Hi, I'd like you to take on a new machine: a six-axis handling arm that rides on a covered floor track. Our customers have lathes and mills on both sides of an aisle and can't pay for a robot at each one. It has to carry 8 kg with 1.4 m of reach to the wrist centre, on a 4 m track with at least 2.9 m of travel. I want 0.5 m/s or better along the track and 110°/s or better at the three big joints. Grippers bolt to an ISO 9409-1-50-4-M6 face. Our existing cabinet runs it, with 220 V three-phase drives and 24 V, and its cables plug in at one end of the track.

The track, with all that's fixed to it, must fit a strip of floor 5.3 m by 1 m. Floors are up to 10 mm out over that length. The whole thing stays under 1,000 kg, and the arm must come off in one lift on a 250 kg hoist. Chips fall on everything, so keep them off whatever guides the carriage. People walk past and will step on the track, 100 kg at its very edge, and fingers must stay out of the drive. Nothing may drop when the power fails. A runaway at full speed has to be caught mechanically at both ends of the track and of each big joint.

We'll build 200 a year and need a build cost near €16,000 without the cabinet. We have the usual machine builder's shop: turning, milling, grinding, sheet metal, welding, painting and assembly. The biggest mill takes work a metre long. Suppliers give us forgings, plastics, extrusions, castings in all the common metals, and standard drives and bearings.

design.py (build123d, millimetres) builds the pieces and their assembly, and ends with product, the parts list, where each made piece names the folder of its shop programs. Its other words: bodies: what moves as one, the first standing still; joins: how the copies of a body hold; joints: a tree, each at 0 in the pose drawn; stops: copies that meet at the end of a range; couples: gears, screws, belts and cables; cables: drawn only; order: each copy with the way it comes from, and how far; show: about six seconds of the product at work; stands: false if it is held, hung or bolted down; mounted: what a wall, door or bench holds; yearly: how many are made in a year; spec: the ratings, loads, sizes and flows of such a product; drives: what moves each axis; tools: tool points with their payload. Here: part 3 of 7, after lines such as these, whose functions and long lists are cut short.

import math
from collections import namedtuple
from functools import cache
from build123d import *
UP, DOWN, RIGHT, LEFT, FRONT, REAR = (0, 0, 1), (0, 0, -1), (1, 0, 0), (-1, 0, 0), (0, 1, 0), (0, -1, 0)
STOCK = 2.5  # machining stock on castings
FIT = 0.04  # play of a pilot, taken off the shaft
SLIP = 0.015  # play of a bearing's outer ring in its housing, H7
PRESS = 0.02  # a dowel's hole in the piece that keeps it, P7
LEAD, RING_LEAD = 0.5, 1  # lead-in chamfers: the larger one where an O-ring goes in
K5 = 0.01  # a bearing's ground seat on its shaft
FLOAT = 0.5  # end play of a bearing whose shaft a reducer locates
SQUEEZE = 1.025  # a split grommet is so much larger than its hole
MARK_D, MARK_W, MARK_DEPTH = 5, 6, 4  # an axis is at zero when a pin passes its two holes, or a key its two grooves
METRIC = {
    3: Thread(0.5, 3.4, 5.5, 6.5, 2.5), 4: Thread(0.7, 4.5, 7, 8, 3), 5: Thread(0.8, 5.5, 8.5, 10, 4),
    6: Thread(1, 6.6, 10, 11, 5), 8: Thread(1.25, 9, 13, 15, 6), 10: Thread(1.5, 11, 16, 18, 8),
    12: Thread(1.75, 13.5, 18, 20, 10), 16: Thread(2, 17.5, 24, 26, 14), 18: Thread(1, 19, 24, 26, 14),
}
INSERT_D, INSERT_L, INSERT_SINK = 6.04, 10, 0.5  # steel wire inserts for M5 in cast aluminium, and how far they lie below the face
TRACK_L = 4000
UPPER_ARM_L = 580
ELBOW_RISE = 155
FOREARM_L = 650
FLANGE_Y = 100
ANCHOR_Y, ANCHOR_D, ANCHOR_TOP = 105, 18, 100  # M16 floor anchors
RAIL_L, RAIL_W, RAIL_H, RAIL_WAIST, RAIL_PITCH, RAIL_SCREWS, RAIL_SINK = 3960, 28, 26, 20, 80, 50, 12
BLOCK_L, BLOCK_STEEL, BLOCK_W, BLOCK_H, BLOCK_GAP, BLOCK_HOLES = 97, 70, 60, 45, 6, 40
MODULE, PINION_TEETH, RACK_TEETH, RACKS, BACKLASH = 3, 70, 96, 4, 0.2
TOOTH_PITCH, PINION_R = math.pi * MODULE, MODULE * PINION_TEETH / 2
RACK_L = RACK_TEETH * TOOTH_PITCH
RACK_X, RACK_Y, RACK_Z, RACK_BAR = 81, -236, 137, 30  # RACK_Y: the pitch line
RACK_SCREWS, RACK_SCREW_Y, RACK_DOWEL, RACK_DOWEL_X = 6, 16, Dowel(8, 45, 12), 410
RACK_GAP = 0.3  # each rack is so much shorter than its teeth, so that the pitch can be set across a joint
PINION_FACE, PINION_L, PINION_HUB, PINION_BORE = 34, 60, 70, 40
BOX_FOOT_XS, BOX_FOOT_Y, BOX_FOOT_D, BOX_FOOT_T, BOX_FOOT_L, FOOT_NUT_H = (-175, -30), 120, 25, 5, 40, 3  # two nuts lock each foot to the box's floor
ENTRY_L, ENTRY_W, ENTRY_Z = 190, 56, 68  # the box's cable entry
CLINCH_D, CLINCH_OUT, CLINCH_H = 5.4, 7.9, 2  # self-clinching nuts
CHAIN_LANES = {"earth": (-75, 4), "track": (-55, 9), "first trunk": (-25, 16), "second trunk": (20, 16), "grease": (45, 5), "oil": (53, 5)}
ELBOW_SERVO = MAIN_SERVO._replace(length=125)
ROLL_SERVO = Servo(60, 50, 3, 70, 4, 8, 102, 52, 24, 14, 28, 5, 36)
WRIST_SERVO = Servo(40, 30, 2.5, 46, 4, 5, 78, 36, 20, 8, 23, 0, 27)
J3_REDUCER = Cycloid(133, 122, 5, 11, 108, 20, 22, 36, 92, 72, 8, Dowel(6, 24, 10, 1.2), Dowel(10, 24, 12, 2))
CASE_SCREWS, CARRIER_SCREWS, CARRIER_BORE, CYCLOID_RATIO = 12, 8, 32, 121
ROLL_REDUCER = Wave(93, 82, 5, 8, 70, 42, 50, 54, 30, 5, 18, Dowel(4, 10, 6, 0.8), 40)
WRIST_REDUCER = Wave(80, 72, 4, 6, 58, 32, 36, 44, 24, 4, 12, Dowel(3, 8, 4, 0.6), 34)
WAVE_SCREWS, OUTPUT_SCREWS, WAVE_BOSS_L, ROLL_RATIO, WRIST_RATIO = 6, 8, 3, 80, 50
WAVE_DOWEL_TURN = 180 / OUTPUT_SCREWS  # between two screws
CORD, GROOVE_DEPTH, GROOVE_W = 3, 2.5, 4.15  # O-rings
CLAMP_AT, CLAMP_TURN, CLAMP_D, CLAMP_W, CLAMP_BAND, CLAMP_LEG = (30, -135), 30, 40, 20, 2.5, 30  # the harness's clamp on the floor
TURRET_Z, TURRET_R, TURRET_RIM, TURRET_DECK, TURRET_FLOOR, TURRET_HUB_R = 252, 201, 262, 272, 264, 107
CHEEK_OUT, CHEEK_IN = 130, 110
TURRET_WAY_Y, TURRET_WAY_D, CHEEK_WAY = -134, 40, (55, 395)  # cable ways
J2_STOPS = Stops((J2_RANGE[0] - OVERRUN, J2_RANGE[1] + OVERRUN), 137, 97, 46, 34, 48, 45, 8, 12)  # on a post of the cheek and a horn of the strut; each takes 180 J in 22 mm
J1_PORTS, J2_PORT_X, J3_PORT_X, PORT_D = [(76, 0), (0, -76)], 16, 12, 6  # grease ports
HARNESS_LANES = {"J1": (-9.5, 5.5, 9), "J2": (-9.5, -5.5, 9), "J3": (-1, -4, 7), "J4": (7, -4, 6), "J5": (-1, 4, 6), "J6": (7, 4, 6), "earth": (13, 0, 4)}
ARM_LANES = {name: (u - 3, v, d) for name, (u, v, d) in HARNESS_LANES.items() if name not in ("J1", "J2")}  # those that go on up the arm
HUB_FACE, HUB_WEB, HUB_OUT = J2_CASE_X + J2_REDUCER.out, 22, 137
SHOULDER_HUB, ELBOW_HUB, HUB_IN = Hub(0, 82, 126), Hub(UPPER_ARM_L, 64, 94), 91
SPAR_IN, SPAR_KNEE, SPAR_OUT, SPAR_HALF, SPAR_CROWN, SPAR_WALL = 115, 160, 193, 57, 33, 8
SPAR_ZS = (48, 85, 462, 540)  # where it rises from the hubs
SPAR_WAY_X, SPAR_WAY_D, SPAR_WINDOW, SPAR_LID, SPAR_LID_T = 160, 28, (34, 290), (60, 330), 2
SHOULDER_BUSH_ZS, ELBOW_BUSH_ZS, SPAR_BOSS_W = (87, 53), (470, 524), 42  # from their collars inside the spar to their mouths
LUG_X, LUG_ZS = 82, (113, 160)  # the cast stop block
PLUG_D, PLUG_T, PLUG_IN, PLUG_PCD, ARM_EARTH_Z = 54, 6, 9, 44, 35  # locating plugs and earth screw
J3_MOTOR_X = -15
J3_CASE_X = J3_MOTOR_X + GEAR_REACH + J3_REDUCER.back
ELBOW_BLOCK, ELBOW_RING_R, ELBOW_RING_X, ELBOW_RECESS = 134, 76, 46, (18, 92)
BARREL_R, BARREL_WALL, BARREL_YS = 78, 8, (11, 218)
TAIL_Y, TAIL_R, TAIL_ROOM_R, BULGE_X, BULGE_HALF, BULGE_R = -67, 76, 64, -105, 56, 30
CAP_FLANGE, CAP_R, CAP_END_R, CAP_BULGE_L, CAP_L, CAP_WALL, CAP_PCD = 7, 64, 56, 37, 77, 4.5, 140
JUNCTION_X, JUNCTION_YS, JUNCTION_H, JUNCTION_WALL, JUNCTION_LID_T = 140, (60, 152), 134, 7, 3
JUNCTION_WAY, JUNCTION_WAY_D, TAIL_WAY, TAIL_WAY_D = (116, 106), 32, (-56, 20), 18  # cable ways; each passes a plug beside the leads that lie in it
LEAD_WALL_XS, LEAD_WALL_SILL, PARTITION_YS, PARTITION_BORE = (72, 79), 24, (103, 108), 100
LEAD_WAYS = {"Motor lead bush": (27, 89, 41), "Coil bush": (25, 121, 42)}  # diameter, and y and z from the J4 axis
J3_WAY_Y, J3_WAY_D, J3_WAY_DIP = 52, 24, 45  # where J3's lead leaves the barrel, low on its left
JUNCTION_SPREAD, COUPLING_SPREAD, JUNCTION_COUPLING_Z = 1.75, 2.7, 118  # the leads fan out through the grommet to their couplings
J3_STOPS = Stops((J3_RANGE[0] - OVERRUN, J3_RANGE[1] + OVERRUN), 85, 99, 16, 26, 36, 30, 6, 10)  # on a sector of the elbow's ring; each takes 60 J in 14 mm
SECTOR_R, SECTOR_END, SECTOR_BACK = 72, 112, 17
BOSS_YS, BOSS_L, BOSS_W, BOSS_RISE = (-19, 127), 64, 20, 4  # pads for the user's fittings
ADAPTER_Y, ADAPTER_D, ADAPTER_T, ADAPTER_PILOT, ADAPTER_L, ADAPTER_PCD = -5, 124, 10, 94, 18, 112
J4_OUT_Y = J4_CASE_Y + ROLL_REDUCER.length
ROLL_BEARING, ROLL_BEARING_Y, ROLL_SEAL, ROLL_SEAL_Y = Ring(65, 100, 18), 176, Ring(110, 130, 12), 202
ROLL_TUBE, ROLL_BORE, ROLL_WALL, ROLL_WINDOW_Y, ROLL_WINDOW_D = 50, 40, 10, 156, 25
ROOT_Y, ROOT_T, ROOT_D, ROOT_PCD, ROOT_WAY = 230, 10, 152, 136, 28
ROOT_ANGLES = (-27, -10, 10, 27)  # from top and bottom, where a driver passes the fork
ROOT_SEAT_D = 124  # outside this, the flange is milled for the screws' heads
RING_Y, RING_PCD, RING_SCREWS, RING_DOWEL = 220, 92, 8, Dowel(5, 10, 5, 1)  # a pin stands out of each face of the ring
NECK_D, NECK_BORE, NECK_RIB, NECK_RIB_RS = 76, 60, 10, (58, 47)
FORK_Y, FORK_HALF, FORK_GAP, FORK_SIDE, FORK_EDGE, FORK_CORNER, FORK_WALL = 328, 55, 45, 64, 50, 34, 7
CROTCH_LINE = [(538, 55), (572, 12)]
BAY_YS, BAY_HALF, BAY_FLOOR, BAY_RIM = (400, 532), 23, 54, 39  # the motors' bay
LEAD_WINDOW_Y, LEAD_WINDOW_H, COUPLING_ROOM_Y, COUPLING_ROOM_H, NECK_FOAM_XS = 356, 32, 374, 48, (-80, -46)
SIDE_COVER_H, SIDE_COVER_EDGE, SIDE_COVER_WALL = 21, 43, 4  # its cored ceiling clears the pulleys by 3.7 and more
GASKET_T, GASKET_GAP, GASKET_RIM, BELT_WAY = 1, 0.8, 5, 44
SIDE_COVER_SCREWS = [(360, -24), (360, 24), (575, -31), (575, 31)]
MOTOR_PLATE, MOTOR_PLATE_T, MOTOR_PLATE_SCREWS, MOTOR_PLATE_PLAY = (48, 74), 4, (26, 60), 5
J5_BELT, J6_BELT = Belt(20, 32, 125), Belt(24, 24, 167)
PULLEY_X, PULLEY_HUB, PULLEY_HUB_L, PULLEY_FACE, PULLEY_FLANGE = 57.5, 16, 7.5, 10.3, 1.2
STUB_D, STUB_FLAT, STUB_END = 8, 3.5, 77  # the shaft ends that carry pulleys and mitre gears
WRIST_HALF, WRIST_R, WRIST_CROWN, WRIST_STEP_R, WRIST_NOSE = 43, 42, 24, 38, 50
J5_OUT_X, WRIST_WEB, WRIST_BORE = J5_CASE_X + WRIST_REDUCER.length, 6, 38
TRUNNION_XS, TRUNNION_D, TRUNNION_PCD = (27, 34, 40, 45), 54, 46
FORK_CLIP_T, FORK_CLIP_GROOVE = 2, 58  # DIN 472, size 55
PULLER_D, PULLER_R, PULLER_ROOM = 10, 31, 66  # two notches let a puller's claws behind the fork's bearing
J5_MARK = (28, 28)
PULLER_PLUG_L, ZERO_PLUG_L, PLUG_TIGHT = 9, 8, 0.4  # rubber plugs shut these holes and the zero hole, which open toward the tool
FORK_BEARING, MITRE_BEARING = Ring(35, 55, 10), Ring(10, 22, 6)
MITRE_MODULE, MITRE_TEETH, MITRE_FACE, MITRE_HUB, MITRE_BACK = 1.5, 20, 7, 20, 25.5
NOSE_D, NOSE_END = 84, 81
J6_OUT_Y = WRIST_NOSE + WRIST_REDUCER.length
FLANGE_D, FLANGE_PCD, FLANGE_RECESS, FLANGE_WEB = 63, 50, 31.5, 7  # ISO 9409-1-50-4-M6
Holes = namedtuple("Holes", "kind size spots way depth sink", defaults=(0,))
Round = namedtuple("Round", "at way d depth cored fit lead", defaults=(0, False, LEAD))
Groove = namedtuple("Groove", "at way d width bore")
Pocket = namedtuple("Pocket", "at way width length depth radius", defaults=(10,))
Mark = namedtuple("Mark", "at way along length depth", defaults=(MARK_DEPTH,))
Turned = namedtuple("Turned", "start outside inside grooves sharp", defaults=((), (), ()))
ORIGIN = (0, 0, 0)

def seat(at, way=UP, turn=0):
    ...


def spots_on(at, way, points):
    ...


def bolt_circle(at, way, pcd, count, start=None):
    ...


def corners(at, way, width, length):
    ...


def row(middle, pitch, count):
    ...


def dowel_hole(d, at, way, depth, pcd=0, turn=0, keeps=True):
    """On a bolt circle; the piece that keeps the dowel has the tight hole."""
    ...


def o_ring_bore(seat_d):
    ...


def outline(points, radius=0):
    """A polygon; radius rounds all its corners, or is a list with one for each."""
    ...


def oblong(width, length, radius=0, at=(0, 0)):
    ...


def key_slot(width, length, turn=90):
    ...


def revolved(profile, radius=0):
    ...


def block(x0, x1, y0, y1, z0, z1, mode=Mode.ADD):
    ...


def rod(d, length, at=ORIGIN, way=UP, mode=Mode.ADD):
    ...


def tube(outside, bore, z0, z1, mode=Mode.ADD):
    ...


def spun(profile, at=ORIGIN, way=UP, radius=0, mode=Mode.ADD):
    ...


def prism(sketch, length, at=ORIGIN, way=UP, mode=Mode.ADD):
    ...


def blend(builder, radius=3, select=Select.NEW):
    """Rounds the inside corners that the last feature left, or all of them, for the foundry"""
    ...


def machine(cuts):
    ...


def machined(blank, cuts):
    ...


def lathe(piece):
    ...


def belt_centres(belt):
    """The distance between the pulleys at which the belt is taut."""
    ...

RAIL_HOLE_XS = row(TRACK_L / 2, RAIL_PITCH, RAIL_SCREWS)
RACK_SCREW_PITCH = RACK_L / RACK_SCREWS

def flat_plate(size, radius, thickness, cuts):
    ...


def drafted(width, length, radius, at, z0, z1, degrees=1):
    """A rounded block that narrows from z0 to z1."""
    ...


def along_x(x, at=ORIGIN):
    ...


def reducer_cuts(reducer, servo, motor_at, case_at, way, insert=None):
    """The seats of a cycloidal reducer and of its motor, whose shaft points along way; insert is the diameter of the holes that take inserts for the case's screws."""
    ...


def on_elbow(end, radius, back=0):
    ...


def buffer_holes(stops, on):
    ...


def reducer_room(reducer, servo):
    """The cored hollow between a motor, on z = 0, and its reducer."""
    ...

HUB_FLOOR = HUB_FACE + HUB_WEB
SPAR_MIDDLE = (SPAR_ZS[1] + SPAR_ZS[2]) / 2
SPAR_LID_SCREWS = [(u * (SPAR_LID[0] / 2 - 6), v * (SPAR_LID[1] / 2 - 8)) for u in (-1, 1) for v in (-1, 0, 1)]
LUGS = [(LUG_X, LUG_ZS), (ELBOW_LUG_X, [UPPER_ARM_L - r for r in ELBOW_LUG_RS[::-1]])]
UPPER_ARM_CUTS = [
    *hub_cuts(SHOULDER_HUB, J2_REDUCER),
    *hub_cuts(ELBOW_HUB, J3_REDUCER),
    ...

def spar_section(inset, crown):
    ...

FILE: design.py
@cache
def upper_arm_room():
    with BuildPart() as room:
        prism(spar_section(SPAR_WALL, SPAR_OUT - 12), UPPER_ARM_L)
        side = [(SPAR_IN, SPAR_ZS[1] + 2), (SPAR_OUT, SPAR_ZS[1] + 2), (SPAR_OUT, SPAR_ZS[2] - 10), (HUB_OUT, SPAR_ZS[3] - 22), (SPAR_IN, SPAR_ZS[3] - 22)]
        prism(outline(side), 4 * SPAR_HALF, (0, 2 * SPAR_HALF, 0), REAR, Mode.INTERSECT)
        fillet(room.faces().sort_by(Axis.Z)[0].edges(), 3)
        prism(oblong(2 * SPAR_BOSS_W, SPAR_BOSS_W, SPAR_BOSS_W / 2 - 1, (SPAR_WAY_X + SPAR_BOSS_W / 2, 0)), 2 * SPAR_BOSS_W, (0, 0, ELBOW_BUSH_ZS[0]), mode=Mode.SUBTRACT)  # a boss for the upper grommet
        rod(SPAR_WAY_D, SPAR_ZS[3] - SPAR_ZS[0], (SPAR_WAY_X, 0, SPAR_ZS[0]))
        prism(oblong(*SPAR_WINDOW, 12), 30, (SPAR_OUT - 20, 0, SPAR_MIDDLE), RIGHT)
    return room.part


@cache
def upper_arm_solid():
    crown = SPAR_OUT + STOCK
    with BuildPart() as arm:
        prism(spar_section(0, crown), UPPER_ARM_L)
        side = [(SPAR_IN - 1, 0), (HUB_OUT - 6, 0), (HUB_OUT - 6, SPAR_ZS[0]), (crown + 1, SPAR_ZS[1]), (crown + 1, SPAR_ZS[2]), (HUB_OUT - 6, SPAR_ZS[3]), (HUB_OUT - 6, UPPER_ARM_L), (SPAR_IN - 1, UPPER_ARM_L)]
        prism(outline(side), 4 * SPAR_HALF, (0, 2 * SPAR_HALF, 0), REAR, Mode.INTERSECT)
        for (x, zs), stops in zip(LUGS, (J2_STOPS, J3_STOPS)):
            add(seat((0, 0, sum(zs) / 2), RIGHT) * drafted(stops.lug_w, zs[1] - zs[0], 6, (0, 0), SPAR_IN, x, 3))
        fillet(arm.edges().filter_by_position(Axis.X, SPAR_IN, SPAR_IN).filter_by_position(Axis.Y, -J2_STOPS.lug_w, J2_STOPS.lug_w).filter_by_position(Axis.Z, LUG_ZS[0], LUGS[1][1][1]), 3)
        for hub in (SHOULDER_HUB, ELBOW_HUB):
            recess = hub.recess / 2 - STOCK
            spun([(0, HUB_IN - STOCK), (hub.radius - 1, HUB_IN - STOCK), (hub.radius, SPAR_IN), (hub.radius - 1, HUB_OUT - 5), (hub.radius - 5, HUB_OUT), (0, HUB_OUT)], (0, 0, hub.z), RIGHT)
            spun([(0, HUB_FLOOR + STOCK), (recess - 1, HUB_FLOOR + STOCK), (recess, HUB_OUT - 1), (recess + STOCK + 1, HUB_OUT + 2), (recess + STOCK + 3, SPAR_OUT), (0, SPAR_OUT)], (0, 0, hub.z), RIGHT, [0, 3, 0, 0, 0, 0], Mode.SUBTRACT)
    return arm.part


@cache
def upper_arm_casting():
    with BuildPart() as arm:
        add(upper_arm_solid())
        add(upper_arm_room(), mode=Mode.SUBTRACT)
    return arm.part


def make_upper_arm():
    return machined(upper_arm_casting(), UPPER_ARM_CUTS)


ARM_LID_CUTS = [Holes("clear", 4, spots_on(ORIGIN, UP, SPAR_LID_SCREWS), UP, SPAR_LID_T)]


def make_arm_lid():
    return flat_plate(SPAR_LID, 8, SPAR_LID_T, ARM_LID_CUTS)


PLUG_GROOVE = (-HUB_WEB - PLUG_IN + 2.5, GROOVE_W, CARRIER_BORE - 2 * GROOVE_DEPTH)
PLUG = Turned(-HUB_WEB - PLUG_IN, [(CARRIER_BORE - FIT, 0), (PLUG_D, PLUG_T)], [(18, -8), (0, PLUG_T)], [PLUG_GROOVE])
PLUG_CUTS = [
    Holes("clear", 5, bolt_circle((0, 0, PLUG_T), UP, PLUG_PCD, 4), UP, PLUG_T),
    Holes("tap through", 10, [(0, 0, PLUG_T)], UP, PLUG_T + 8),  # grease plug
]


def turned_piece(piece, cuts=()):
    with BuildPart() as part:
        lathe(piece)
        machine(cuts)
    return part.part


@cache
def make_locating_plug():
    return turned_piece(PLUG, PLUG_CUTS)


# ---------------------------------------------------------------- Elbow

def on_j4(y):
    return (0, y, ELBOW_RISE)


ADAPTER_SEAT_Y, ELBOW_END = ADAPTER_Y + ADAPTER_T, J3_CASE_X + J3_REDUCER.flange
JUNCTION_AT, JUNCTION_W = (JUNCTION_X, sum(JUNCTION_YS) / 2, ELBOW_RISE), JUNCTION_YS[1] - JUNCTION_YS[0]
JUNCTION_SCREWS = (JUNCTION_W - 18, JUNCTION_H - 18)
CAP_SCREWS = [(CAP_PCD / 2 * math.cos(math.radians(a)), CAP_PCD / 2 * math.sin(math.radians(a))) for a in (-105, -35, 35, 105)]
SEAL_FLOOR_Y = ROLL_BEARING_Y + ROLL_BEARING.width + 1
ROLL_SEAT_Y, ROLL_SEAT_BACK = ROLL_BEARING_Y - FLOAT, ADAPTER_PILOT + 2  # the boring head passes the shoulder, so that both seats of J4 are bored in line
J3_WAY = (-math.cos(math.radians(J3_WAY_DIP)), 0, -math.sin(math.radians(J3_WAY_DIP)))
J3_WAY_HOLE = Holes("plain", J3_WAY_D, [tuple(Vector(on_j4(J3_WAY_Y)) + Vector(J3_WAY) * BARREL_R)], J3_WAY, BARREL_WALL + 3)
J3_BUFFER_HOLES = buffer_holes(J3_STOPS, on_elbow)
LEAD_WAY_HOLES = {name: Holes("plain", d, [(LEAD_WALL_XS[1], y, ELBOW_RISE + z)], RIGHT, LEAD_WALL_XS[1] - LEAD_WALL_XS[0]) for name, (d, y, z) in LEAD_WAYS.items()}
ELBOW_CUTS = [
    Round(along_x(ELBOW_END), RIGHT, J3_REDUCER.flange_d + 3, J3_REDUCER.flange, J3_REDUCER.spigot - 16),
    Pocket(along_x(J3_MOTOR_X - STOCK), LEFT, ELBOW_BLOCK + 8, ELBOW_BLOCK + 2, STOCK),
    *reducer_cuts(J3_REDUCER, ELBOW_SERVO, along_x(J3_MOTOR_X), along_x(J3_CASE_X), RIGHT, INSERT_D),
    Pocket(along_x(JUNCTION_X + STOCK, JUNCTION_AT), RIGHT, JUNCTION_W + 24, JUNCTION_H + 24, STOCK),
    Holes("tap", 4, corners(JUNCTION_AT, RIGHT, *JUNCTION_SCREWS), RIGHT, 10),
    Round(on_j4(BARREL_YS[1] + STOCK), FRONT, 2 * BARREL_R + 6, STOCK, ROLL_SEAL.outside - 16),
    Round(on_j4(BARREL_YS[1]), FRONT, ROLL_SEAL.outside, BARREL_YS[1] - ROLL_SEAL_Y, ROLL_BEARING.outside - 12, True),
    Round(on_j4(ROLL_SEAL_Y), FRONT, ROLL_SEAL.outside - 10, ROLL_SEAL_Y - SEAL_FLOOR_Y, ROLL_BEARING.outside - 12),
    Round(on_j4(SEAL_FLOOR_Y), FRONT, ROLL_BEARING.outside, SEAL_FLOOR_Y - ROLL_SEAT_Y, ROLL_BEARING.outside - 14, True),
    Round(on_j4(ROLL_SEAT_Y), FRONT, ROLL_SEAT_BACK, 12, ROLL_BEARING.outside - 14),
    Mark((0, BARREL_YS[1], ELBOW_RISE + BARREL_R), FRONT, UP, 16),
    Pocket(((BULGE_X + TAIL_R) / 2, TAIL_Y - STOCK, ELBOW_RISE), REAR, TAIL_R - BULGE_X + 24, 2 * TAIL_R + 24, STOCK),
    Holes("tap", 4, spots_on(on_j4(TAIL_Y), REAR, CAP_SCREWS), REAR, 11),
    Round(on_j4(ADAPTER_SEAT_Y - STOCK - 1), REAR, ADAPTER_D + 2, STOCK + 1, ADAPTER_PILOT - 12),
    Round(on_j4(ADAPTER_SEAT_Y), REAR, ADAPTER_PILOT, 16, ADAPTER_PILOT - 2 * STOCK, True),
    Holes("tap", 5, bolt_circle(on_j4(ADAPTER_SEAT_Y), REAR, ADAPTER_PCD, 4), REAR, 11),
    Mark((ELBOW_END, 0, 3 - ELBOW_RING_R), RIGHT, UP, 20),
    Holes("tap", 6, [(x, y, ELBOW_RISE + BARREL_R + BOSS_RISE) for y in BOSS_YS for x in (-22, 22)], UP, 7),
    *LEAD_WAY_HOLES.values(),
    J3_WAY_HOLE,
    *J3_BUFFER_HOLES,
    Holes("tap through", 10, [(J3_PORT_X, 0, -ELBOW_BLOCK / 2)], DOWN, 20),
]


def tail_section(radius, inset=0):
    """A round with the bulge on its left, seen from behind."""
    reach = -BULGE_X - inset
    with BuildSketch() as section:
        Circle(radius)
        add(oblong(reach, 2 * (BULGE_HALF - inset), [0, BULGE_R - inset, BULGE_R - inset, 0], (-reach / 2, 0)))
    return section.sketch

@cache
def elbow_casting():
    front, bore, half = BARREL_YS[1] + STOCK, BARREL_R - BARREL_WALL, ELBOW_BLOCK / 2
    seal, bearing, pilot = ROLL_SEAL.outside / 2 - STOCK, ROLL_BEARING.outside / 2 - STOCK, ADAPTER_PILOT / 2 - STOCK
    with BuildPart() as knuckle:
        prism(oblong(ELBOW_BLOCK, ELBOW_BLOCK, 8), J3_CASE_X - J3_MOTOR_X + STOCK, along_x(J3_MOTOR_X - STOCK), RIGHT)
        block(ELBOW_RECESS[0], ELBOW_RING_X, -half, half, -ELBOW_RECESS[1] / 2, ELBOW_RECESS[1] / 2, Mode.SUBTRACT)
        rod(ELBOW_BLOCK - 12, J3_CASE_X, way=RIGHT)
        spun([(0, ELBOW_RING_X), (ELBOW_RING_R, ELBOW_RING_X), (ELBOW_RING_R, ELBOW_END), (0, ELBOW_END)], way=RIGHT, radius=[0, 5, 2, 0])
        blend(knuckle)
        block(J3_MOTOR_X + 2, J3_CASE_X - 12, 9 - half, half - 9, half - 10, ELBOW_RISE - 40)
    near, far = (J3_STOPS.radius + side * (J3_STOPS.buffer_d / 2 + 1) for side in (-1, 1))
    with BuildPart() as sector:
        corner = [on_elbow(1, near - 20), on_elbow(1, far), on_elbow(1, far - 2, SECTOR_BACK), on_elbow(0, far - 2, SECTOR_BACK), on_elbow(0, far), on_elbow(0, near - 20)]
        prism(outline(corner, [0, 0, 6, 6, 0, 0]), SECTOR_END - ELBOW_RING_X, along_x(ELBOW_RING_X), RIGHT)
        rod(2 * SECTOR_R, SECTOR_END, way=RIGHT, mode=Mode.SUBTRACT)
    rear, ahead = JUNCTION_YS[0] + JUNCTION_WALL - 2, JUNCTION_YS[1] - JUNCTION_WALL + 2
    low, high = (ELBOW_RISE + side * (JUNCTION_H / 2 - JUNCTION_WALL + 2) for side in (-1, 1))
    with BuildPart() as elbow:
        spun([(0, BARREL_YS[0] - 5), (BARREL_R, BARREL_YS[0] - 5), (BARREL_R, front), (0, front)], on_j4(0), FRONT)
        prism(tail_section(TAIL_R), BARREL_YS[0] - TAIL_Y + STOCK, on_j4(BARREL_YS[0]), REAR)
        add(knuckle.part)
        add(sector.part)
        prism(oblong(JUNCTION_W, JUNCTION_H, 8), JUNCTION_X + STOCK, along_x(0, JUNCTION_AT), RIGHT)
        for y in BOSS_YS:
            prism(oblong(BOSS_L, BOSS_W, 4), 24, (0, y, ELBOW_RISE + BARREL_R + BOSS_RISE), DOWN)
        spun([(0, TAIL_Y - 5), (TAIL_ROOM_R, TAIL_Y - 5), (TAIL_ROOM_R, ADAPTER_SEAT_Y - STOCK), (pilot, ADAPTER_SEAT_Y - STOCK), (pilot, ADAPTER_SEAT_Y + 15), (bore, ADAPTER_SEAT_Y + 19), (bore, ROLL_BEARING_Y - 14),
              (bearing - 3, ROLL_BEARING_Y - 8), (bearing - 3, ROLL_BEARING_Y + STOCK), (bearing, ROLL_BEARING_Y + STOCK), (bearing, ROLL_SEAL_Y + 1), (seal, ROLL_SEAL_Y + STOCK), (seal, front), (0, front)], on_j4(0), FRONT, [0, 0, 2, 0, 0, 4, 4, *[0] * 7], Mode.SUBTRACT)
        prism(tail_section(40, BARREL_WALL), ADAPTER_SEAT_Y - STOCK - 2 - TAIL_Y + 5, on_j4(ADAPTER_SEAT_Y - STOCK - 2), REAR, Mode.SUBTRACT)
        prism(oblong(JUNCTION_W - 2 * JUNCTION_WALL, JUNCTION_H - 2 * JUNCTION_WALL, 30), JUNCTION_X + 5, along_x(0, JUNCTION_AT), RIGHT, Mode.SUBTRACT)
        block(*LEAD_WALL_XS, rear, PARTITION_YS[1], low, high)
        block(*LEAD_WALL_XS, rear, ahead, ELBOW_RISE + LEAD_WALL_SILL, high)
        block(0, LEAD_WALL_XS[1], *PARTITION_YS, low, high)
        rod(2 * bore + 4, PARTITION_YS[1] - PARTITION_YS[0], on_j4(PARTITION_YS[0]), FRONT)
        rod(PARTITION_BORE, PARTITION_YS[1] - PARTITION_YS[0], on_j4(PARTITION_YS[0]), FRONT, Mode.SUBTRACT)
        rod(JUNCTION_WAY_D, 3 * JUNCTION_WALL, (*JUNCTION_WAY, low + 2 * JUNCTION_WALL), DOWN, Mode.SUBTRACT)
        rod(TAIL_WAY_D, 30, (TAIL_WAY[0], ADAPTER_Y, ELBOW_RISE + TAIL_WAY[1]), FRONT, Mode.SUBTRACT)
        spun(reducer_room(J3_REDUCER, ELBOW_SERVO), along_x(J3_MOTOR_X), RIGHT, mode=Mode.SUBTRACT)
    return elbow.part


def make_elbow_housing():
    return machined(elbow_casting(), ELBOW_CUTS)


JUNCTION_LID_CUTS = [Holes("clear", 4, corners(ORIGIN, UP, *JUNCTION_SCREWS), UP, JUNCTION_LID_T)]


def make_junction_lid():
    return flat_plate((JUNCTION_W, JUNCTION_H), 8, JUNCTION_LID_T, JUNCTION_LID_CUTS)


# The rear cover stands on its joint face
REAR_COVER_CUTS = [
    Pocket(((BULGE_X + TAIL_R) / 2, 0, -STOCK), DOWN, TAIL_R - BULGE_X + 24, 2 * TAIL_R + 24, STOCK),
    Holes("clear", 4, spots_on((0, 0, CAP_FLANGE), UP, CAP_SCREWS), UP, CAP_FLANGE),
]


def cap_body(wall):
    reach, half = -BULGE_X - wall, BULGE_HALF - wall
    with BuildPart() as cap:
        spun([(0, -STOCK), (CAP_R + 1 - wall, -STOCK), (CAP_R - wall, CAP_BULGE_L - 12), (CAP_END_R + 3 - wall, CAP_BULGE_L + 4), (CAP_END_R - wall, CAP_L - wall), (0, CAP_L - wall)], radius=[0, 0, 10, 10, 3, 0])
        add(drafted(reach - 2, 2 * half - 4, BULGE_R - wall, (-reach / 2 - 1, 0), -STOCK, CAP_BULGE_L - wall, 4))
    return cap.part


@cache
def rear_cover_casting():
    with BuildPart() as cover:
        spun([(0, -STOCK), (TAIL_R + 0.2, -STOCK), (TAIL_R - 0.5, CAP_FLANGE), (0, CAP_FLANGE)])
        add(cap_body(0))
        add(cap_body(CAP_WALL), mode=Mode.SUBTRACT)
        blend(cover, 2, Select.ALL)
    return cover.part


def make_rear_cover():
    return machined(rear_cover_casting(), REAR_COVER_CUTS)


ADAPTER = Turned(0, [(ADAPTER_D, ADAPTER_T), (ADAPTER_PILOT - FIT, ADAPTER_L)], [(ROLL_SERVO.pilot, ADAPTER_L)])
ADAPTER_CUTS = [
    Round((TAIL_WAY[0], -TAIL_WAY[1], 0), DOWN, TAIL_WAY_D, ADAPTER_T),
    Holes("clear", 5, bolt_circle(ORIGIN, DOWN, ADAPTER_PCD, 4), DOWN, ADAPTER_T),
    Holes("tap", ROLL_SERVO.screw, bolt_circle(ORIGIN, DOWN, ROLL_SERVO.pcd, 4), DOWN, 11),
    Holes("tap", ROLL_REDUCER.screw, bolt_circle((0, 0, ADAPTER_L), UP, ROLL_REDUCER.pcd, WAVE_SCREWS, 0), UP, 13),
]


def make_motor_adapter():
    return turned_piece(ADAPTER, ADAPTER_CUTS)


ROLL_SHOULDER_Y = ROLL_BEARING_Y + ROLL_BEARING.width
ROLL_SHAFT = Turned(J4_OUT_Y, [(ROLL_TUBE, ROLL_BEARING_Y - 2), (ROLL_BEARING.bore + K5, ROLL_SHOULDER_Y), (ROLL_BEARING.bore + 9, SEAL_FLOOR_Y + 2), (ROLL_SEAL.bore, RING_Y)], [(ROLL_REDUCER.boss, J4_OUT_Y + ROLL_WALL), (ROLL_BORE, RING_Y - 6), (ROLL_BORE + 4, RING_Y)], sharp=[J4_OUT_Y + ROLL_WALL])
ROLL_SHAFT_CUTS = [
    Holes("clear", ROLL_REDUCER.out_screw, bolt_circle((0, 0, J4_OUT_Y), DOWN, ROLL_REDUCER.out_pcd, OUTPUT_SCREWS, 0), DOWN, ROLL_WALL),
    Holes("tap", 5, bolt_circle((0, 0, RING_Y), UP, RING_PCD, RING_SCREWS), UP, 12),
    dowel_hole(RING_DOWEL.d, (0, 0, RING_Y), UP, 6, RING_PCD, keeps=False),
    dowel_hole(ROLL_REDUCER.dowel.d, (0, 0, J4_OUT_Y), DOWN, ROLL_REDUCER.dowel.depth, ROLL_REDUCER.dowel_pcd, -WAVE_DOWEL_TURN),
    Holes("plain", ROLL_WINDOW_D, [(ROLL_TUBE / 2, 0, ROLL_WINDOW_Y)], RIGHT, 12),
]


def make_roll_shaft():
    return turned_piece(ROLL_SHAFT, ROLL_SHAFT_CUTS)


ROOT_PILOT, ROOT_PILOT_L = ROLL_BORE + 4 - FIT, 4
ROOT_SPOTS = [(ROOT_PCD / 2 * math.sin(math.radians(a)), side * ROOT_PCD / 2 * math.cos(math.radians(a))) for side in (1, -1) for a in ROOT_ANGLES]
ROOT_RING = Turned(RING_Y - ROOT_PILOT_L, [(ROOT_PILOT, RING_Y), (ROOT_D, ROOT_Y)], [(ROOT_WAY + 4, ROOT_Y - 5), (ROLL_BORE + 4, ROOT_Y)])
ROOT_RING_CUTS = [
    Holes("clear", 5, bolt_circle((0, 0, ROOT_Y), UP, RING_PCD, RING_SCREWS), UP, ROOT_Y - RING_Y, 5.5),
    Holes("tap through", 5, spots_on((0, 0, ROOT_Y), UP, ROOT_SPOTS), UP, ROOT_Y - RING_Y),
    dowel_hole(RING_DOWEL.d, (0, 0, ROOT_Y), UP, ROOT_Y - RING_Y + 1, RING_PCD),
    Mark((0, -ROOT_D / 2, RING_Y), DOWN, FRONT, 16),
]


def make_root_ring():
    return turned_piece(ROOT_RING, ROOT_RING_CUTS)


# ---------------------------------------------------------------- Forearm

J5_AT = (0, FOREARM_L, 0)
J5_MOTOR_Y, J6_MOTOR_Y = FOREARM_L - belt_centres(J5_BELT), FOREARM_L - belt_centres(J6_BELT)
BAY_Y, BAY_L = sum(BAY_YS) / 2, BAY_YS[1] - BAY_YS[0]
FORK_MIDDLE, FORK_L = (FORK_Y + FOREARM_L + FORK_HALF) / 2, FOREARM_L + FORK_HALF - FORK_Y


def side_cuts(way, motor_y):
    s = way[0]
    return [
        Pocket((s * (FORK_SIDE + STOCK), FORK_MIDDLE, 0), way, FORK_L + 16, 2 * FORK_HALF + 16, STOCK),
        Pocket((s * FORK_SIDE, BAY_Y, 0), way, BAY_L + 12, 2 * BAY_RIM, FORK_SIDE - BAY_FLOOR, 9),
        Holes("tap through", 4, corners((s * BAY_FLOOR, motor_y, 0), way, *MOTOR_PLATE_SCREWS), way, 11),
        Holes("tap", 4, [(s * FORK_SIDE, y, z) for y, z in SIDE_COVER_SCREWS], way, 10),
    ]


# A round whose middle stays, as a spigot
Spigot = namedtuple("Spigot", "at way d depth inner")
ROOT_FACE = Spigot((0, ROOT_Y - ROOT_PILOT_L, 0), REAR, ROOT_D + 8, ROOT_PILOT_L, ROOT_PILOT)
ROOT_SEAT = Spigot((0, ROOT_Y + ROOT_T + STOCK, 0), FRONT, ROOT_D + 8, STOCK, ROOT_SEAT_D)
FOREARM_CUTS = [
    *side_cuts(LEFT, J5_MOTOR_Y),
    *side_cuts(RIGHT, J6_MOTOR_Y),
    Round(along_x(-FORK_SIDE, J5_AT), LEFT, WRIST_REDUCER.flange_d + 1, FORK_SIDE - BAY_FLOOR, 48),
    Round(along_x(-BAY_FLOOR, J5_AT), LEFT, WRIST_REDUCER.body, BAY_FLOOR - FORK_GAP, 50, True),
    Holes("tap through", WRIST_REDUCER.screw, bolt_circle(along_x(-BAY_FLOOR, J5_AT), LEFT, WRIST_REDUCER.pcd, WAVE_SCREWS, 0), LEFT, BAY_FLOOR - FORK_GAP),
    Round(along_x(FORK_SIDE, J5_AT), RIGHT, FORK_BEARING.outside + SLIP, FORK_SIDE - FORK_GAP, 50, True),
    Groove(along_x(FORK_GAP + FORK_BEARING.width + FLOAT + FORK_CLIP_T + 0.15, J5_AT), RIGHT, FORK_CLIP_GROOVE, FORK_CLIP_T + 0.15, FORK_BEARING.outside),
    Round((0, ROOT_Y - ROOT_PILOT_L - STOCK, 0), REAR, ROOT_PILOT + 20, STOCK, 12),
    Holes("clear", 5, spots_on((0, ROOT_Y, 0), REAR, ROOT_SPOTS), REAR, ROOT_T),
    dowel_hole(RING_DOWEL.d, (0, ROOT_Y, 0), REAR, 6, RING_PCD, keeps=False),
    Holes("plain", PULLER_D, [(FORK_SIDE, FOREARM_L, z) for z in (-PULLER_R, PULLER_R)], RIGHT, FORK_SIDE - FORK_GAP),
    Holes("ream", MARK_D, [(FORK_SIDE, FOREARM_L + J5_MARK[0], J5_MARK[1])], RIGHT, FORK_SIDE - FORK_GAP + 1),
]


def fork_outline(half):
    """The forearm's side, at a half height: round in front, with rounded corners behind."""
    inset = FORK_HALF - half
    with BuildSketch() as side:
        add(oblong(FOREARM_L - FORK_Y - inset, 2 * half, [0, FORK_CORNER - inset, FORK_CORNER - inset, 0], ((FOREARM_L + FORK_Y + inset) / 2, 0)))
        with Locations((FOREARM_L, 0)):
            Circle(half)
    return side.sketch


@cache
def forearm_casting():
    side, (heel, _), (tip, low) = FORK_SIDE + STOCK, *CROTCH_LINE
    edge = FORK_EDGE - STOCK * (FORK_HALF - FORK_EDGE) / (FORK_SIDE - FORK_GAP)
    slope = (tip - heel) / (FORK_HALF - low)
    crotch = [(heel - 5 * slope, FORK_HALF + 5), (tip, low), (tip, -low), (heel - 5 * slope, -FORK_HALF - 5), (FOREARM_L + 80, -FORK_HALF - 5), (FOREARM_L + 80, FORK_HALF + 5)]
    room = [(FORK_Y + 10, FORK_HALF - FORK_WALL), (heel - 4, FORK_HALF - FORK_WALL), (tip - FORK_WALL, low - 3)]
    with BuildPart() as forearm:
        loft([Plane.YZ.offset(x) * fork_outline(half) for x, half in ((-side, edge), (-FORK_GAP, FORK_HALF), (FORK_GAP, FORK_HALF), (side, edge))], ruled=True)
        prism(outline(crotch, [0, 20, 20, 0, 0, 0]), 2 * FORK_GAP, along_x(-FORK_GAP), RIGHT, Mode.SUBTRACT)
        spun([(0, ROOT_Y - ROOT_PILOT_L - STOCK), (ROOT_PILOT / 2 + STOCK, ROOT_Y - ROOT_PILOT_L - STOCK), (ROOT_PILOT / 2 + STOCK, ROOT_Y - STOCK), (ROOT_D / 2, ROOT_Y - STOCK), (ROOT_D / 2, ROOT_Y + ROOT_T - 2), (ROOT_D / 2 - 2 - STOCK, ROOT_Y + ROOT_T + STOCK),
              (NECK_D / 2, ROOT_Y + ROOT_T + STOCK), (NECK_D / 2, FORK_Y + 12), (0, FORK_Y + 12)], way=FRONT, radius=[0, 0, 0, 0, 0, 0, 3, 0, 0])
        rib = outline([(-NECK_RIB_RS[0], ROOT_Y + 4), (NECK_RIB_RS[0], ROOT_Y + 4), (NECK_RIB_RS[1], FORK_Y + 22), (-NECK_RIB_RS[1], FORK_Y + 22)])
        for turn in (0, 90):
            extrude(Rot(0, turn, 0) * rib, NECK_RIB / 2, both=True)
        prism(outline(room + [(y, -z) for y, z in room[::-1]], [24, 8, 8, 8, 8, 24]), 2 * FORK_GAP - 2, along_x(1 - FORK_GAP), RIGHT, Mode.SUBTRACT)
        spun([(0, ROOT_Y - 10), (ROOT_WAY / 2, ROOT_Y - 10), (ROOT_WAY / 2, ROOT_Y + 8), (NECK_BORE / 2, ROOT_Y + 20), (NECK_BORE / 2, FORK_Y + 30), (0, FORK_Y + 30)], way=FRONT, mode=Mode.SUBTRACT)
        prism(oblong(BAY_L, 2 * BAY_HALF, 4, (BAY_Y, 0)), 2 * side, along_x(-side), RIGHT, Mode.SUBTRACT)
        rod(50, 2 * side, along_x(-side, J5_AT), RIGHT, Mode.SUBTRACT)
        for way in (LEFT, RIGHT):
            prism(oblong(BAY_L + 8, 2 * BAY_RIM - 4, 8, (BAY_Y, 0)), 20, along_x(way[0] * (BAY_FLOOR + STOCK)), way, Mode.SUBTRACT)
        blend(forearm, 2, Select.ALL)
        for start, height, x in ((LEAD_WINDOW_Y, LEAD_WINDOW_H, FORK_GAP - 2), (COUPLING_ROOM_Y, COUPLING_ROOM_H, BAY_FLOOR + STOCK)):
            prism(oblong(BAY_Y - start, height, 8), side - x, (-x, (BAY_Y + start) / 2, 0), LEFT, Mode.SUBTRACT)
    return forearm.part


def make_forearm():
    with BuildPart() as forearm:
        add(forearm_casting())
        for cut in (ROOT_FACE, ROOT_SEAT):
            spun([(cut.inner / 2, 0), (cut.d / 2, 0), (cut.d / 2, -cut.depth), (cut.inner / 2, -cut.depth)], cut.at, cut.way, mode=Mode.SUBTRACT)
        machine(FOREARM_CUTS)
    return forearm.part


# A side cover stands on its joint face; its x is the forearm's y
SIDE_COVER_CUTS = [
    Pocket((FORK_MIDDLE, 0, -STOCK), DOWN, FORK_L + 16, 2 * FORK_HALF + 16, STOCK),
    Holes("clear", 4, [(y, z, SIDE_COVER_H) for y, z in SIDE_COVER_SCREWS], UP, SIDE_COVER_H, 5),
]


SIDE_COVER_KNEE, SIDE_COVER_CEILING = SIDE_COVER_H - 7, SIDE_COVER_H - SIDE_COVER_WALL


def side_cover_room():
    with BuildPart() as room:
        loft([Plane.XY.offset(z) * fork_outline(half - SIDE_COVER_WALL) for z, half in ((-STOCK, FORK_EDGE), (SIDE_COVER_KNEE - 2, FORK_EDGE - 1), (SIDE_COVER_CEILING, SIDE_COVER_EDGE + 2))], ruled=True)
    return room.part


@cache
def side_cover_casting():
    with BuildPart() as cover:
        loft([Plane.XY.offset(z) * fork_outline(half) for z, half in ((-STOCK, FORK_EDGE + 0.2), (SIDE_COVER_KNEE, FORK_EDGE - 1), (SIDE_COVER_H, SIDE_COVER_EDGE))], ruled=True)
        add(side_cover_room(), mode=Mode.SUBTRACT)
        for y, z in SIDE_COVER_SCREWS:
            spun([(0, -STOCK), (5.5, -STOCK), (7, SIDE_COVER_CEILING + 1), (0, SIDE_COVER_CEILING + 1)], (y, z, 0))
        blend(cover, 2, Select.ALL)
    return cover.part


@cache
def make_side_cover():
    return machined(side_cover_casting(), SIDE_COVER_CUTS)


@cache
def make_cover_gasket():
    with BuildPart() as gasket:
        with BuildSketch():
            add(fork_outline(FORK_EDGE))
            for start, end, height in ((LEAD_WINDOW_Y - 2, BAY_Y, LEAD_WINDOW_H + 2), (COUPLING_ROOM_Y - 2, BAY_YS[1] + 8, 2 * BAY_RIM + 2), (BAY_Y, FOREARM_L, BELT_WAY)):
                add(oblong(end - start, height, 6, ((start + end) / 2, 0)), mode=Mode.SUBTRACT)
            with Locations((FOREARM_L, 0)):
                Circle(FORK_EDGE - GASKET_RIM, mode=Mode.SUBTRACT)
            with Locations(*SIDE_COVER_SCREWS):
                Circle(METRIC[4].clear / 2, mode=Mode.SUBTRACT)
        extrude(amount=GASKET_T)
    return gasket.part


MOTOR_PLATE_CUTS = [
    Holes("plain", WRIST_SERVO.pilot + 0.3, [ORIGIN], UP, MOTOR_PLATE_T),
    Holes("tap through", WRIST_SERVO.screw, bolt_circle(ORIGIN, UP, WRIST_SERVO.pcd, 4), UP, MOTOR_PLATE_T),
]


@cache
def make_motor_plate():
    with BuildPart() as plate:
        prism(oblong(*MOTOR_PLATE, 6), -MOTOR_PLATE_T)
        with BuildSketch():
            with GridLocations(*MOTOR_PLATE_SCREWS, 2, 2):
                SlotCenterToCenter(MOTOR_PLATE_PLAY, METRIC[4].clear)  # slots to tension the belt
        extrude(amount=-MOTOR_PLATE_T, mode=Mode.SUBTRACT)
        machine(MOTOR_PLATE_CUTS)
    return plate.part


# ---------------------------------------------------------------- Wrist

WRIST_BODY_CUTS = [
    Round(along_x(-WRIST_HALF), LEFT, WRIST_REDUCER.body + 2, WRIST_HALF + J5_OUT_X),
    Round(along_x(J5_OUT_X), LEFT, WRIST_REDUCER.boss, WRIST_WEB, 0, True),
    Holes("clear", WRIST_REDUCER.out_screw, bolt_circle(along_x(J5_OUT_X), LEFT, WRIST_REDUCER.out_pcd, OUTPUT_SCREWS, 0), LEFT, WRIST_WEB),
    Round(along_x(WRIST_HALF), RIGHT, PULLER_ROOM, WRIST_HALF - TRUNNION_XS[1]),
    Round(along_x(TRUNNION_XS[1]), RIGHT, WRIST_BORE, TRUNNION_XS[1] - J5_OUT_X - WRIST_WEB, 0, True),
    Holes("tap", 4, bolt_circle(along_x(TRUNNION_XS[1]), RIGHT, TRUNNION_PCD, 4), RIGHT, 11),
    Round((0, WRIST_NOSE, 0), FRONT, WRIST_REDUCER.pilot, WRIST_NOSE - 5, 0, True),
    Holes("tap", WRIST_REDUCER.screw, bolt_circle((0, WRIST_NOSE, 0), FRONT, WRIST_REDUCER.pcd, WAVE_SCREWS, 0), FRONT, 11),
    dowel_hole(WRIST_REDUCER.dowel.d, along_x(J5_OUT_X), LEFT, WRIST_WEB, WRIST_REDUCER.dowel_pcd, -WAVE_DOWEL_TURN),
    Holes("ream", MARK_D, [(WRIST_HALF, *J5_MARK)], RIGHT, 6),
]


def make_wrist_body():
    with BuildPart() as body:
        block(-WRIST_HALF, WRIST_HALF, 0, WRIST_NOSE, -WRIST_STEP_R, WRIST_STEP_R)
        rod(2 * WRIST_STEP_R, 2 * WRIST_HALF, along_x(-WRIST_HALF), RIGHT)
        block(-WRIST_CROWN, WRIST_CROWN, 0, WRIST_NOSE, -WRIST_R, WRIST_R)
        rod(2 * WRIST_R, 2 * WRIST_CROWN, along_x(-WRIST_CROWN), RIGHT)
        machine(WRIST_BODY_CUTS)
    return body.part


TRUNNION_END = TRUNNION_XS[3] + FORK_BEARING.width
MITRE_SEAT = MITRE_BEARING.outside + SLIP
TRUNNION = Turned(TRUNNION_XS[0], [(WRIST_BORE - FIT, TRUNNION_XS[1]), (TRUNNION_D, TRUNNION_XS[2]), (FORK_BEARING.bore + 3, TRUNNION_XS[3]), (FORK_BEARING.bore + K5, TRUNNION_END)],
                  [(MITRE_SEAT, TRUNNION_XS[0] + MITRE_BEARING.width), (19, TRUNNION_END - MITRE_BEARING.width), (MITRE_SEAT, TRUNNION_END)])
TRUNNION_CUTS = [Holes("clear", 4, bolt_circle((0, 0, TRUNNION_XS[2]), UP, TRUNNION_PCD, 4), UP, TRUNNION_XS[2] - TRUNNION_XS[1])]


def make_trunnion():
    return turned_piece(TRUNNION, TRUNNION_CUTS)


MITRE_SHAFT_START, CLIP_T, CLIP_GROOVE = 12, 1, 9.6  # DIN 471, size 10
MITRE_SHAFT = Turned(MITRE_SHAFT_START, [(STUB_D - FIT / 2, MITRE_BACK), (13, TRUNNION_XS[0]), (MITRE_BEARING.bore + K5 / 2, PULLEY_X + 0.4), (STUB_D - FIT / 2, STUB_END)], grooves=[(TRUNNION_END, 1.1, CLIP_GROOVE)])
MITRE_SHAFT_CUTS = [Pocket((STUB_D / 2, 0, z), RIGHT, 24, 6, STUB_D / 2 - STUB_FLAT, 2.5) for z in (MITRE_BACK - 4, PULLEY_X + 0.4 + PULLEY_HUB_L / 2)]


def make_mitre_shaft():
    return turned_piece(MITRE_SHAFT, MITRE_SHAFT_CUTS)


NOSE_SEAT = WRIST_NOSE + WRIST_REDUCER.flange
NOSE_RING = Turned(WRIST_NOSE + 0.5, [(NOSE_D, NOSE_END)], [(WRIST_REDUCER.flange_d + 0.4, NOSE_SEAT), (WRIST_REDUCER.body + 0.4, NOSE_END)])
NOSE_RING_CUTS = [
    Holes("clear", WRIST_REDUCER.screw, bolt_circle((0, 0, NOSE_END), UP, WRIST_REDUCER.pcd, WAVE_SCREWS, 0), UP, NOSE_END - NOSE_SEAT, 5),
    Mark((0, WRIST_REDUCER.pcd / 2, NOSE_END), UP, FRONT, 22),
]


def make_nose_ring():
    return turned_piece(NOSE_RING, NOSE_RING_CUTS)


FLANGE_FLOOR = J6_OUT_Y + FLANGE_WEB
TOOL_FLANGE = Turned(J6_OUT_Y, [(FLANGE_D, FLANGE_Y)], [(WRIST_REDUCER.boss, FLANGE_FLOOR), (FLANGE_RECESS, FLANGE_Y)])
TOOL_FLANGE_CUTS = [
    Holes("clear", WRIST_REDUCER.out_screw, bolt_circle((0, 0, FLANGE_FLOOR), UP, WRIST_REDUCER.out_pcd, OUTPUT_SCREWS, 0), UP, FLANGE_WEB),
    Holes("tap", 6, bolt_circle((0, 0, FLANGE_Y), UP, FLANGE_PCD, 4), UP, 10),
    Holes("ream", 6, [(0, -FLANGE_PCD / 2, FLANGE_Y)], UP, 8),
    dowel_hole(WRIST_REDUCER.dowel.d, (0, 0, J6_OUT_Y), DOWN, WRIST_REDUCER.dowel.depth, WRIST_REDUCER.dowel_pcd, -WAVE_DOWEL_TURN),
    Mark((0, FLANGE_D / 2, J6_OUT_Y), DOWN, FRONT, 12),
]


def make_tool_flange():
    return turned_piece(TOOL_FLANGE, TOOL_FLANGE_CUTS)


# ---------------------------------------------------------------- Bought parts

def hexagon(across_flats):
    with BuildSketch() as sketch:
        RegularPolygon(across_flats / 2, 6, major_radius=False)
    return sketch.sketch


BUTTON_HEADS = {4: (7.6, 2.2, 2.5), 5: (9.5, 2.75, 3), 6: (10.5, 3.3, 4)}  # ISO 7380: diameter, height, key


@cache
def make_screw(standard, size, length):
    r, head, top, key = size / 2, METRIC[size].head / 2, size, METRIC[size].key
    shank = [(0, -length), (r - 0.4, -length), (r, 0.4 - length)]
    with BuildPart() as screw:
        if standard == "ISO4762":
            spun([*shank, (r, 0), (head, 0), (head, 0.9 * top), (head - 0.1 * top, top), (0, top)])
        elif standard == "ISO7380":
            head, top, key = BUTTON_HEADS[size]
            spun([*shank, (r, 0), (head / 2, 0), (head / 2, 0.15 * top), (0.38 * head, 0.65 * top), (0.62 * key, top), (0, top)])
        elif standard == "ISO10642":
            top, key = 0, 0.625 * size
            spun([*shank, (r, r - 1.12 * size), (1.12 * size, 0), (0, 0)])
        elif standard == "ISO4026":
            top, key = 0, size / 2
            spun([*shank, (r, 0), (0, 0)])
        else:
            spun([*shank, (r, 0), (0, 0)])
            prism(hexagon(2 * head), 0.625 * size)
        if standard != "ISO4017":
            prism(hexagon(key), -0.6 * key, (0, 0, top), mode=Mode.SUBTRACT)
    return screw.part


@cache
def make_nut(size, across_flats, height):
    with BuildPart() as nut:
        prism(hexagon(across_flats), height)
        Hole(size / 2)
    return nut.part


@cache
def make_ring(outside, bore, height):
    with BuildPart() as ring:
        tube(outside, bore, 0, height)
    return ring.part


@cache
def make_dowel(d, length):
    with BuildPart() as dowel:
        lathe(Turned(0, [(d, length)]))
    return dowel.part


@cache
def make_diamond_pin(dowel):
    """Its round shank is pressed in; its head is relieved along x, toward what locates the piece, and bears on two lands."""
    r, flank = (dowel.d - FIT) / 2, math.tan(math.radians(30))
    tip = math.sqrt(r ** 2 - (dowel.land / 2) ** 2) + dowel.land / 2 / flank
    with BuildPart() as pin:
        lathe(Turned(0, [(dowel.d, dowel.depth), (2 * r, dowel.length)]))
        with BuildSketch(Plane.XY.offset(dowel.depth)):
            Circle(dowel.d)
            add(outline([(tip * flank, 0), (0, tip), (-tip * flank, 0), (0, -tip)]), mode=Mode.SUBTRACT)
        extrude(amount=dowel.length - dowel.depth, mode=Mode.SUBTRACT)
    return pin.part


@cache
def make_clinch_nut():
    return revolved([(2, -0.9), (CLINCH_D / 2, -0.9), (CLINCH_D / 2, 0), (CLINCH_OUT / 2, 0), (CLINCH_OUT / 2, CLINCH_H), (2, CLINCH_H)])


def make_stud(d, length):
    return revolved([(0, 0), (d / 2, 0), (d / 2, length - LEAD), (d / 2 - LEAD, length), (0, length)])


@cache
def make_floor_anchor():
    """The length in the floor is left out"""
    return make_dowel(16, ANCHOR_TOP)


@cache
def make_box_foot():
    return revolved([(0, 0), (BOX_FOOT_D / 2, 0), (BOX_FOOT_D / 2, BOX_FOOT_T / 2), (3, BOX_FOOT_T), (3, BOX_FOOT_T + BOX_FOOT_L), (0, BOX_FOOT_T + BOX_FOOT_L)])


@cache
def make_o_ring(seat_d):
    with BuildPart() as ring:
        Torus((o_ring_bore(seat_d) + CORD) / 2, CORD / 2)
    return ring.part


def make_key(width, height, length):
    """DIN 6885 A; it stands along z on the plane x = 0."""
    with BuildPart() as key:
        prism(key_slot(width, length), height, way=RIGHT)
    return key.part


@cache
def make_inner_ring(bearing):
    return make_ring(bearing.bore + 0.3 * (bearing.outside - bearing.bore), bearing.bore, bearing.width)


@cache
def make_outer_ring(bearing):
    """The outer ring with the balls and seals."""
    inner, outer, w = (bearing.bore + 0.31 * (bearing.outside - bearing.bore)) / 2, bearing.outside / 2, bearing.width
    lip = outer - 0.14 * (bearing.outside - bearing.bore)
    return revolved([(inner, 0.5), (lip, 0.5), (lip, 0), (outer, 0), (outer, w), (lip, w), (lip, w - 0.5), (inner, w - 0.5)])


def make_lip_seal():
    r0, r1, w = ROLL_SEAL.bore / 2, ROLL_SEAL.outside / 2 + 0.1, ROLL_SEAL.width
    return revolved([(r1, 0), (r1, w), (r0 + 1, w), (r0 + 1, 5), (r0 - 0.1, 3), (r0 + 3, 2), (r0 + 3, w - 3), (r1 - 3, w - 3), (r1 - 3, 0)])


def make_circlip():
    with BuildPart() as clip:
        tube(13.2, CLIP_GROOVE, 0, CLIP_T)
        block(0, 10, -1, 1, 0, CLIP_T, Mode.SUBTRACT)
    return clip.part


def make_fork_circlip():
    with BuildPart() as clip:
        tube(FORK_CLIP_GROOVE, FORK_CLIP_GROOVE - 9, 0, FORK_CLIP_T)
        block(0, FORK_CLIP_GROOVE, -6, 6, 0, FORK_CLIP_T, Mode.SUBTRACT)
    return clip.part


def make_cable_bush(hole):
    """A push-in rubber bush; its collar stands on z = 0."""
    r, length = hole / 2, max(0.3 * hole, 7)
    return revolved([(r - 2, 2), (r + 2, 2), (r + 2, 0), (r + 0.1, 0), (r + 0.1, -length), (r - 2, -length)])


@cache
def make_puller_plug():
    return make_dowel(PULLER_D + PLUG_TIGHT, PULLER_PLUG_L)


def make_zero_plug():
    return turned_piece(Turned(-ZERO_PLUG_L, [(MARK_D + PLUG_TIGHT, 0), (MARK_D + 3, 2)]))


def make_cable_grip(hole, length, ways):
    """A split rubber grommet with a way (x, y, diameter) that grips each cable; its collar stands on z = 0."""
    r = hole / 2
    with BuildPart() as grip:
        spun([(0, 2), (r + 2, 2), (r + 2, 0), (SQUEEZE * r, 0), (SQUEEZE * r, 1 - length), (r - 1, -length), (0, -length)])
        for x, y, d in ways:
            rod(d, length + 2, (x, y, -length), mode=Mode.SUBTRACT)
    return grip.part


MOTOR_LANES = [lane for name, lane in ARM_LANES.items() if name != "earth"]
ROLL_LANE, FIXED_LANES = 3.5, {"J3": 4, "J4": -4}
WRIST_LANES = [(side * ROLL_LANE, 0, ARM_LANES["J5"][2]) for side in (-1, 1)]

GRIPS = {  # hole, length and ways; the harness enters the elbow's and the junction's by the collar
    "Turret bush": (TURRET_WAY_D, CHEEK_OUT - CHEEK_IN + 2, list(ARM_LANES.values())),
    "Shoulder bush": (SPAR_WAY_D, SHOULDER_BUSH_ZS[0] - SHOULDER_BUSH_ZS[1], MOTOR_LANES),
    "Elbow bush": (SPAR_WAY_D, ELBOW_BUSH_ZS[1] - ELBOW_BUSH_ZS[0], [(u, -v, d) for u, v, d in MOTOR_LANES]),
    "Junction bush": (JUNCTION_WAY_D, JUNCTION_WALL + 2, [(JUNCTION_SPREAD * u, -JUNCTION_SPREAD * v, d) for u, v, d in MOTOR_LANES]),
    "Motor lead bush": (LEAD_WAYS["Motor lead bush"][0], 9, [(u, 0, ARM_LANES[axis][2]) for axis, u in FIXED_LANES.items()]),
    "Coil bush": (LEAD_WAYS["Coil bush"][0], 9, WRIST_LANES),
    "J3 bush": (J3_WAY_D, BARREL_WALL + 3, [(0, 0, ARM_LANES["J3"][2])]),
    "Roll bush": (ROLL_WINDOW_D, 9, WRIST_LANES),
    "Clamp insert": (CLAMP_D, CLAMP_W + 2, list(HARNESS_LANES.values())),
}


def make_harness_grip():
    r, wall = TURRET_WAY_D / 2, TURRET_FLOOR - TURRET_Z
    with BuildPart() as grip:
        spun([(0, 2), (r + 2, 2), (r + 2, 0), (SQUEEZE * r, 0), (SQUEEZE * r, -wall), (r + 1.5, -wall), (r - 1, -wall - 3), (0, -wall - 3)])
        with BuildSketch():
            for u, v, d in HARNESS_LANES.values():
                with Locations((u, v)):
                    Circle(d / 2)
        extrude(amount=r, both=True, mode=Mode.SUBTRACT)
    return grip.part


def make_cable_entry():
    with BuildPart() as entry:
        prism(oblong(ENTRY_L + 8, ENTRY_W + 8, 14), 3)
        prism(oblong(ENTRY_L + 0.2, ENTRY_W + 0.2, 10.1), -12)
        for y, d in CHAIN_LANES.values():
            rod(d, 20, (y, 0, -15), mode=Mode.SUBTRACT)
    return entry.part


CLAMP_HOLE = Holes("clear", 6, [(0, CLAMP_LEG, CLAMP_BAND)], UP, CLAMP_BAND)


def make_harness_clamp():
    """The harness runs through it along x."""
    height = CLAMP_D / 2 + CLAMP_BAND
    with BuildPart() as clamp:
        with BuildSketch(Plane.YZ):
            with Locations((0, height)):
                Circle(height)
            Rectangle(CLAMP_LEG + CLAMP_W / 2, CLAMP_BAND, align=Align.MIN)
            with Locations((0, height)):
                Circle(CLAMP_D / 2 + 0.1, mode=Mode.SUBTRACT)
        extrude(amount=CLAMP_W / 2, both=True)
        machine([CLAMP_HOLE])
    return clamp.part


def rail_section(play):
    w, n, h = RAIL_W / 2 + play, RAIL_WAIST / 2 + play, RAIL_H
    half = [(w, -play), (w, 0.45 * h), (n, 0.58 * h), (n, 0.68 * h), (w, 0.8 * h), (w, 0.95 * h + play), (w - 0.05 * h, h + play)]
    return outline(half + [(-y, z) for y, z in half[::-1]])


RAIL_HOLES = Holes("clear", 8, [(x, 0, RAIL_H) for x in RAIL_HOLE_XS], UP, RAIL_H, RAIL_SINK)
BLOCK_CUTS = [Holes("tap through", 8, corners((0, 0, BLOCK_H), UP, BLOCK_HOLES, BLOCK_HOLES), UP, 11)]


@cache
def make_rail():
    with BuildPart() as rail:
        prism(rail_section(0), RAIL_L, ((TRACK_L - RAIL_L) / 2, 0, 0), RIGHT)
        machine([RAIL_HOLES])
    return rail.part


@cache
def make_rail_block():
    with BuildPart() as runner:
        block(-BLOCK_STEEL / 2, BLOCK_STEEL / 2, -BLOCK_W / 2, BLOCK_W / 2, BLOCK_GAP, BLOCK_H)
        block(-BLOCK_L / 2, BLOCK_L / 2, 1 - BLOCK_W / 2, BLOCK_W / 2 - 1, BLOCK_GAP, BLOCK_H - 2)  # end caps with wipers
        prism(rail_section(0.05), BLOCK_L, (-BLOCK_L / 2, 0, 0), RIGHT, Mode.SUBTRACT)
        machine(BLOCK_CUTS)
    return runner.part


RACK_CUTS = [
    Holes("clear", 8, [(x, RACK_SCREW_Y, RACK_BAR) for x in row(RACK_L / 2, RACK_SCREW_PITCH, RACK_SCREWS)], UP, RACK_BAR, 9),
    Holes("plain", RACK_DOWEL.d - PRESS, [(x, RACK_SCREW_Y, RACK_BAR) for x in row(RACK_L / 2, 2 * RACK_DOWEL_X, 2)], UP, RACK_BAR),
]


@cache
def make_rack():
    slope, half = math.tan(math.radians(20)), TOOTH_PITCH / 4 + BACKLASH / 4
    gap = [(-half - slope * 2 * MODULE, -2 * MODULE), (half + slope * 2 * MODULE, -2 * MODULE), (half - slope * 1.25 * MODULE, 1.25 * MODULE), (slope * 1.25 * MODULE - half, 1.25 * MODULE)]
    with BuildPart() as rack:
        with BuildSketch():
            add(oblong(RACK_L - RACK_GAP, RACK_BAR, at=(RACK_L / 2, RACK_BAR / 2 - MODULE)))
            with Locations(*[(k * TOOTH_PITCH, 0) for k in range(RACK_TEETH + 1)]):
                add(outline(gap), mode=Mode.SUBTRACT)
        extrude(amount=RACK_BAR)
        machine(RACK_CUTS)
    return rack.part


PINION = Turned(0, [(2 * (PINION_R + MODULE), PINION_FACE), (PINION_HUB, PINION_L)], [(PINION_BORE, PINION_L)])
PINION_KEY, PINION_KEYWAY = 12, PINION_BORE / 2 + 3.3  # DIN 6885
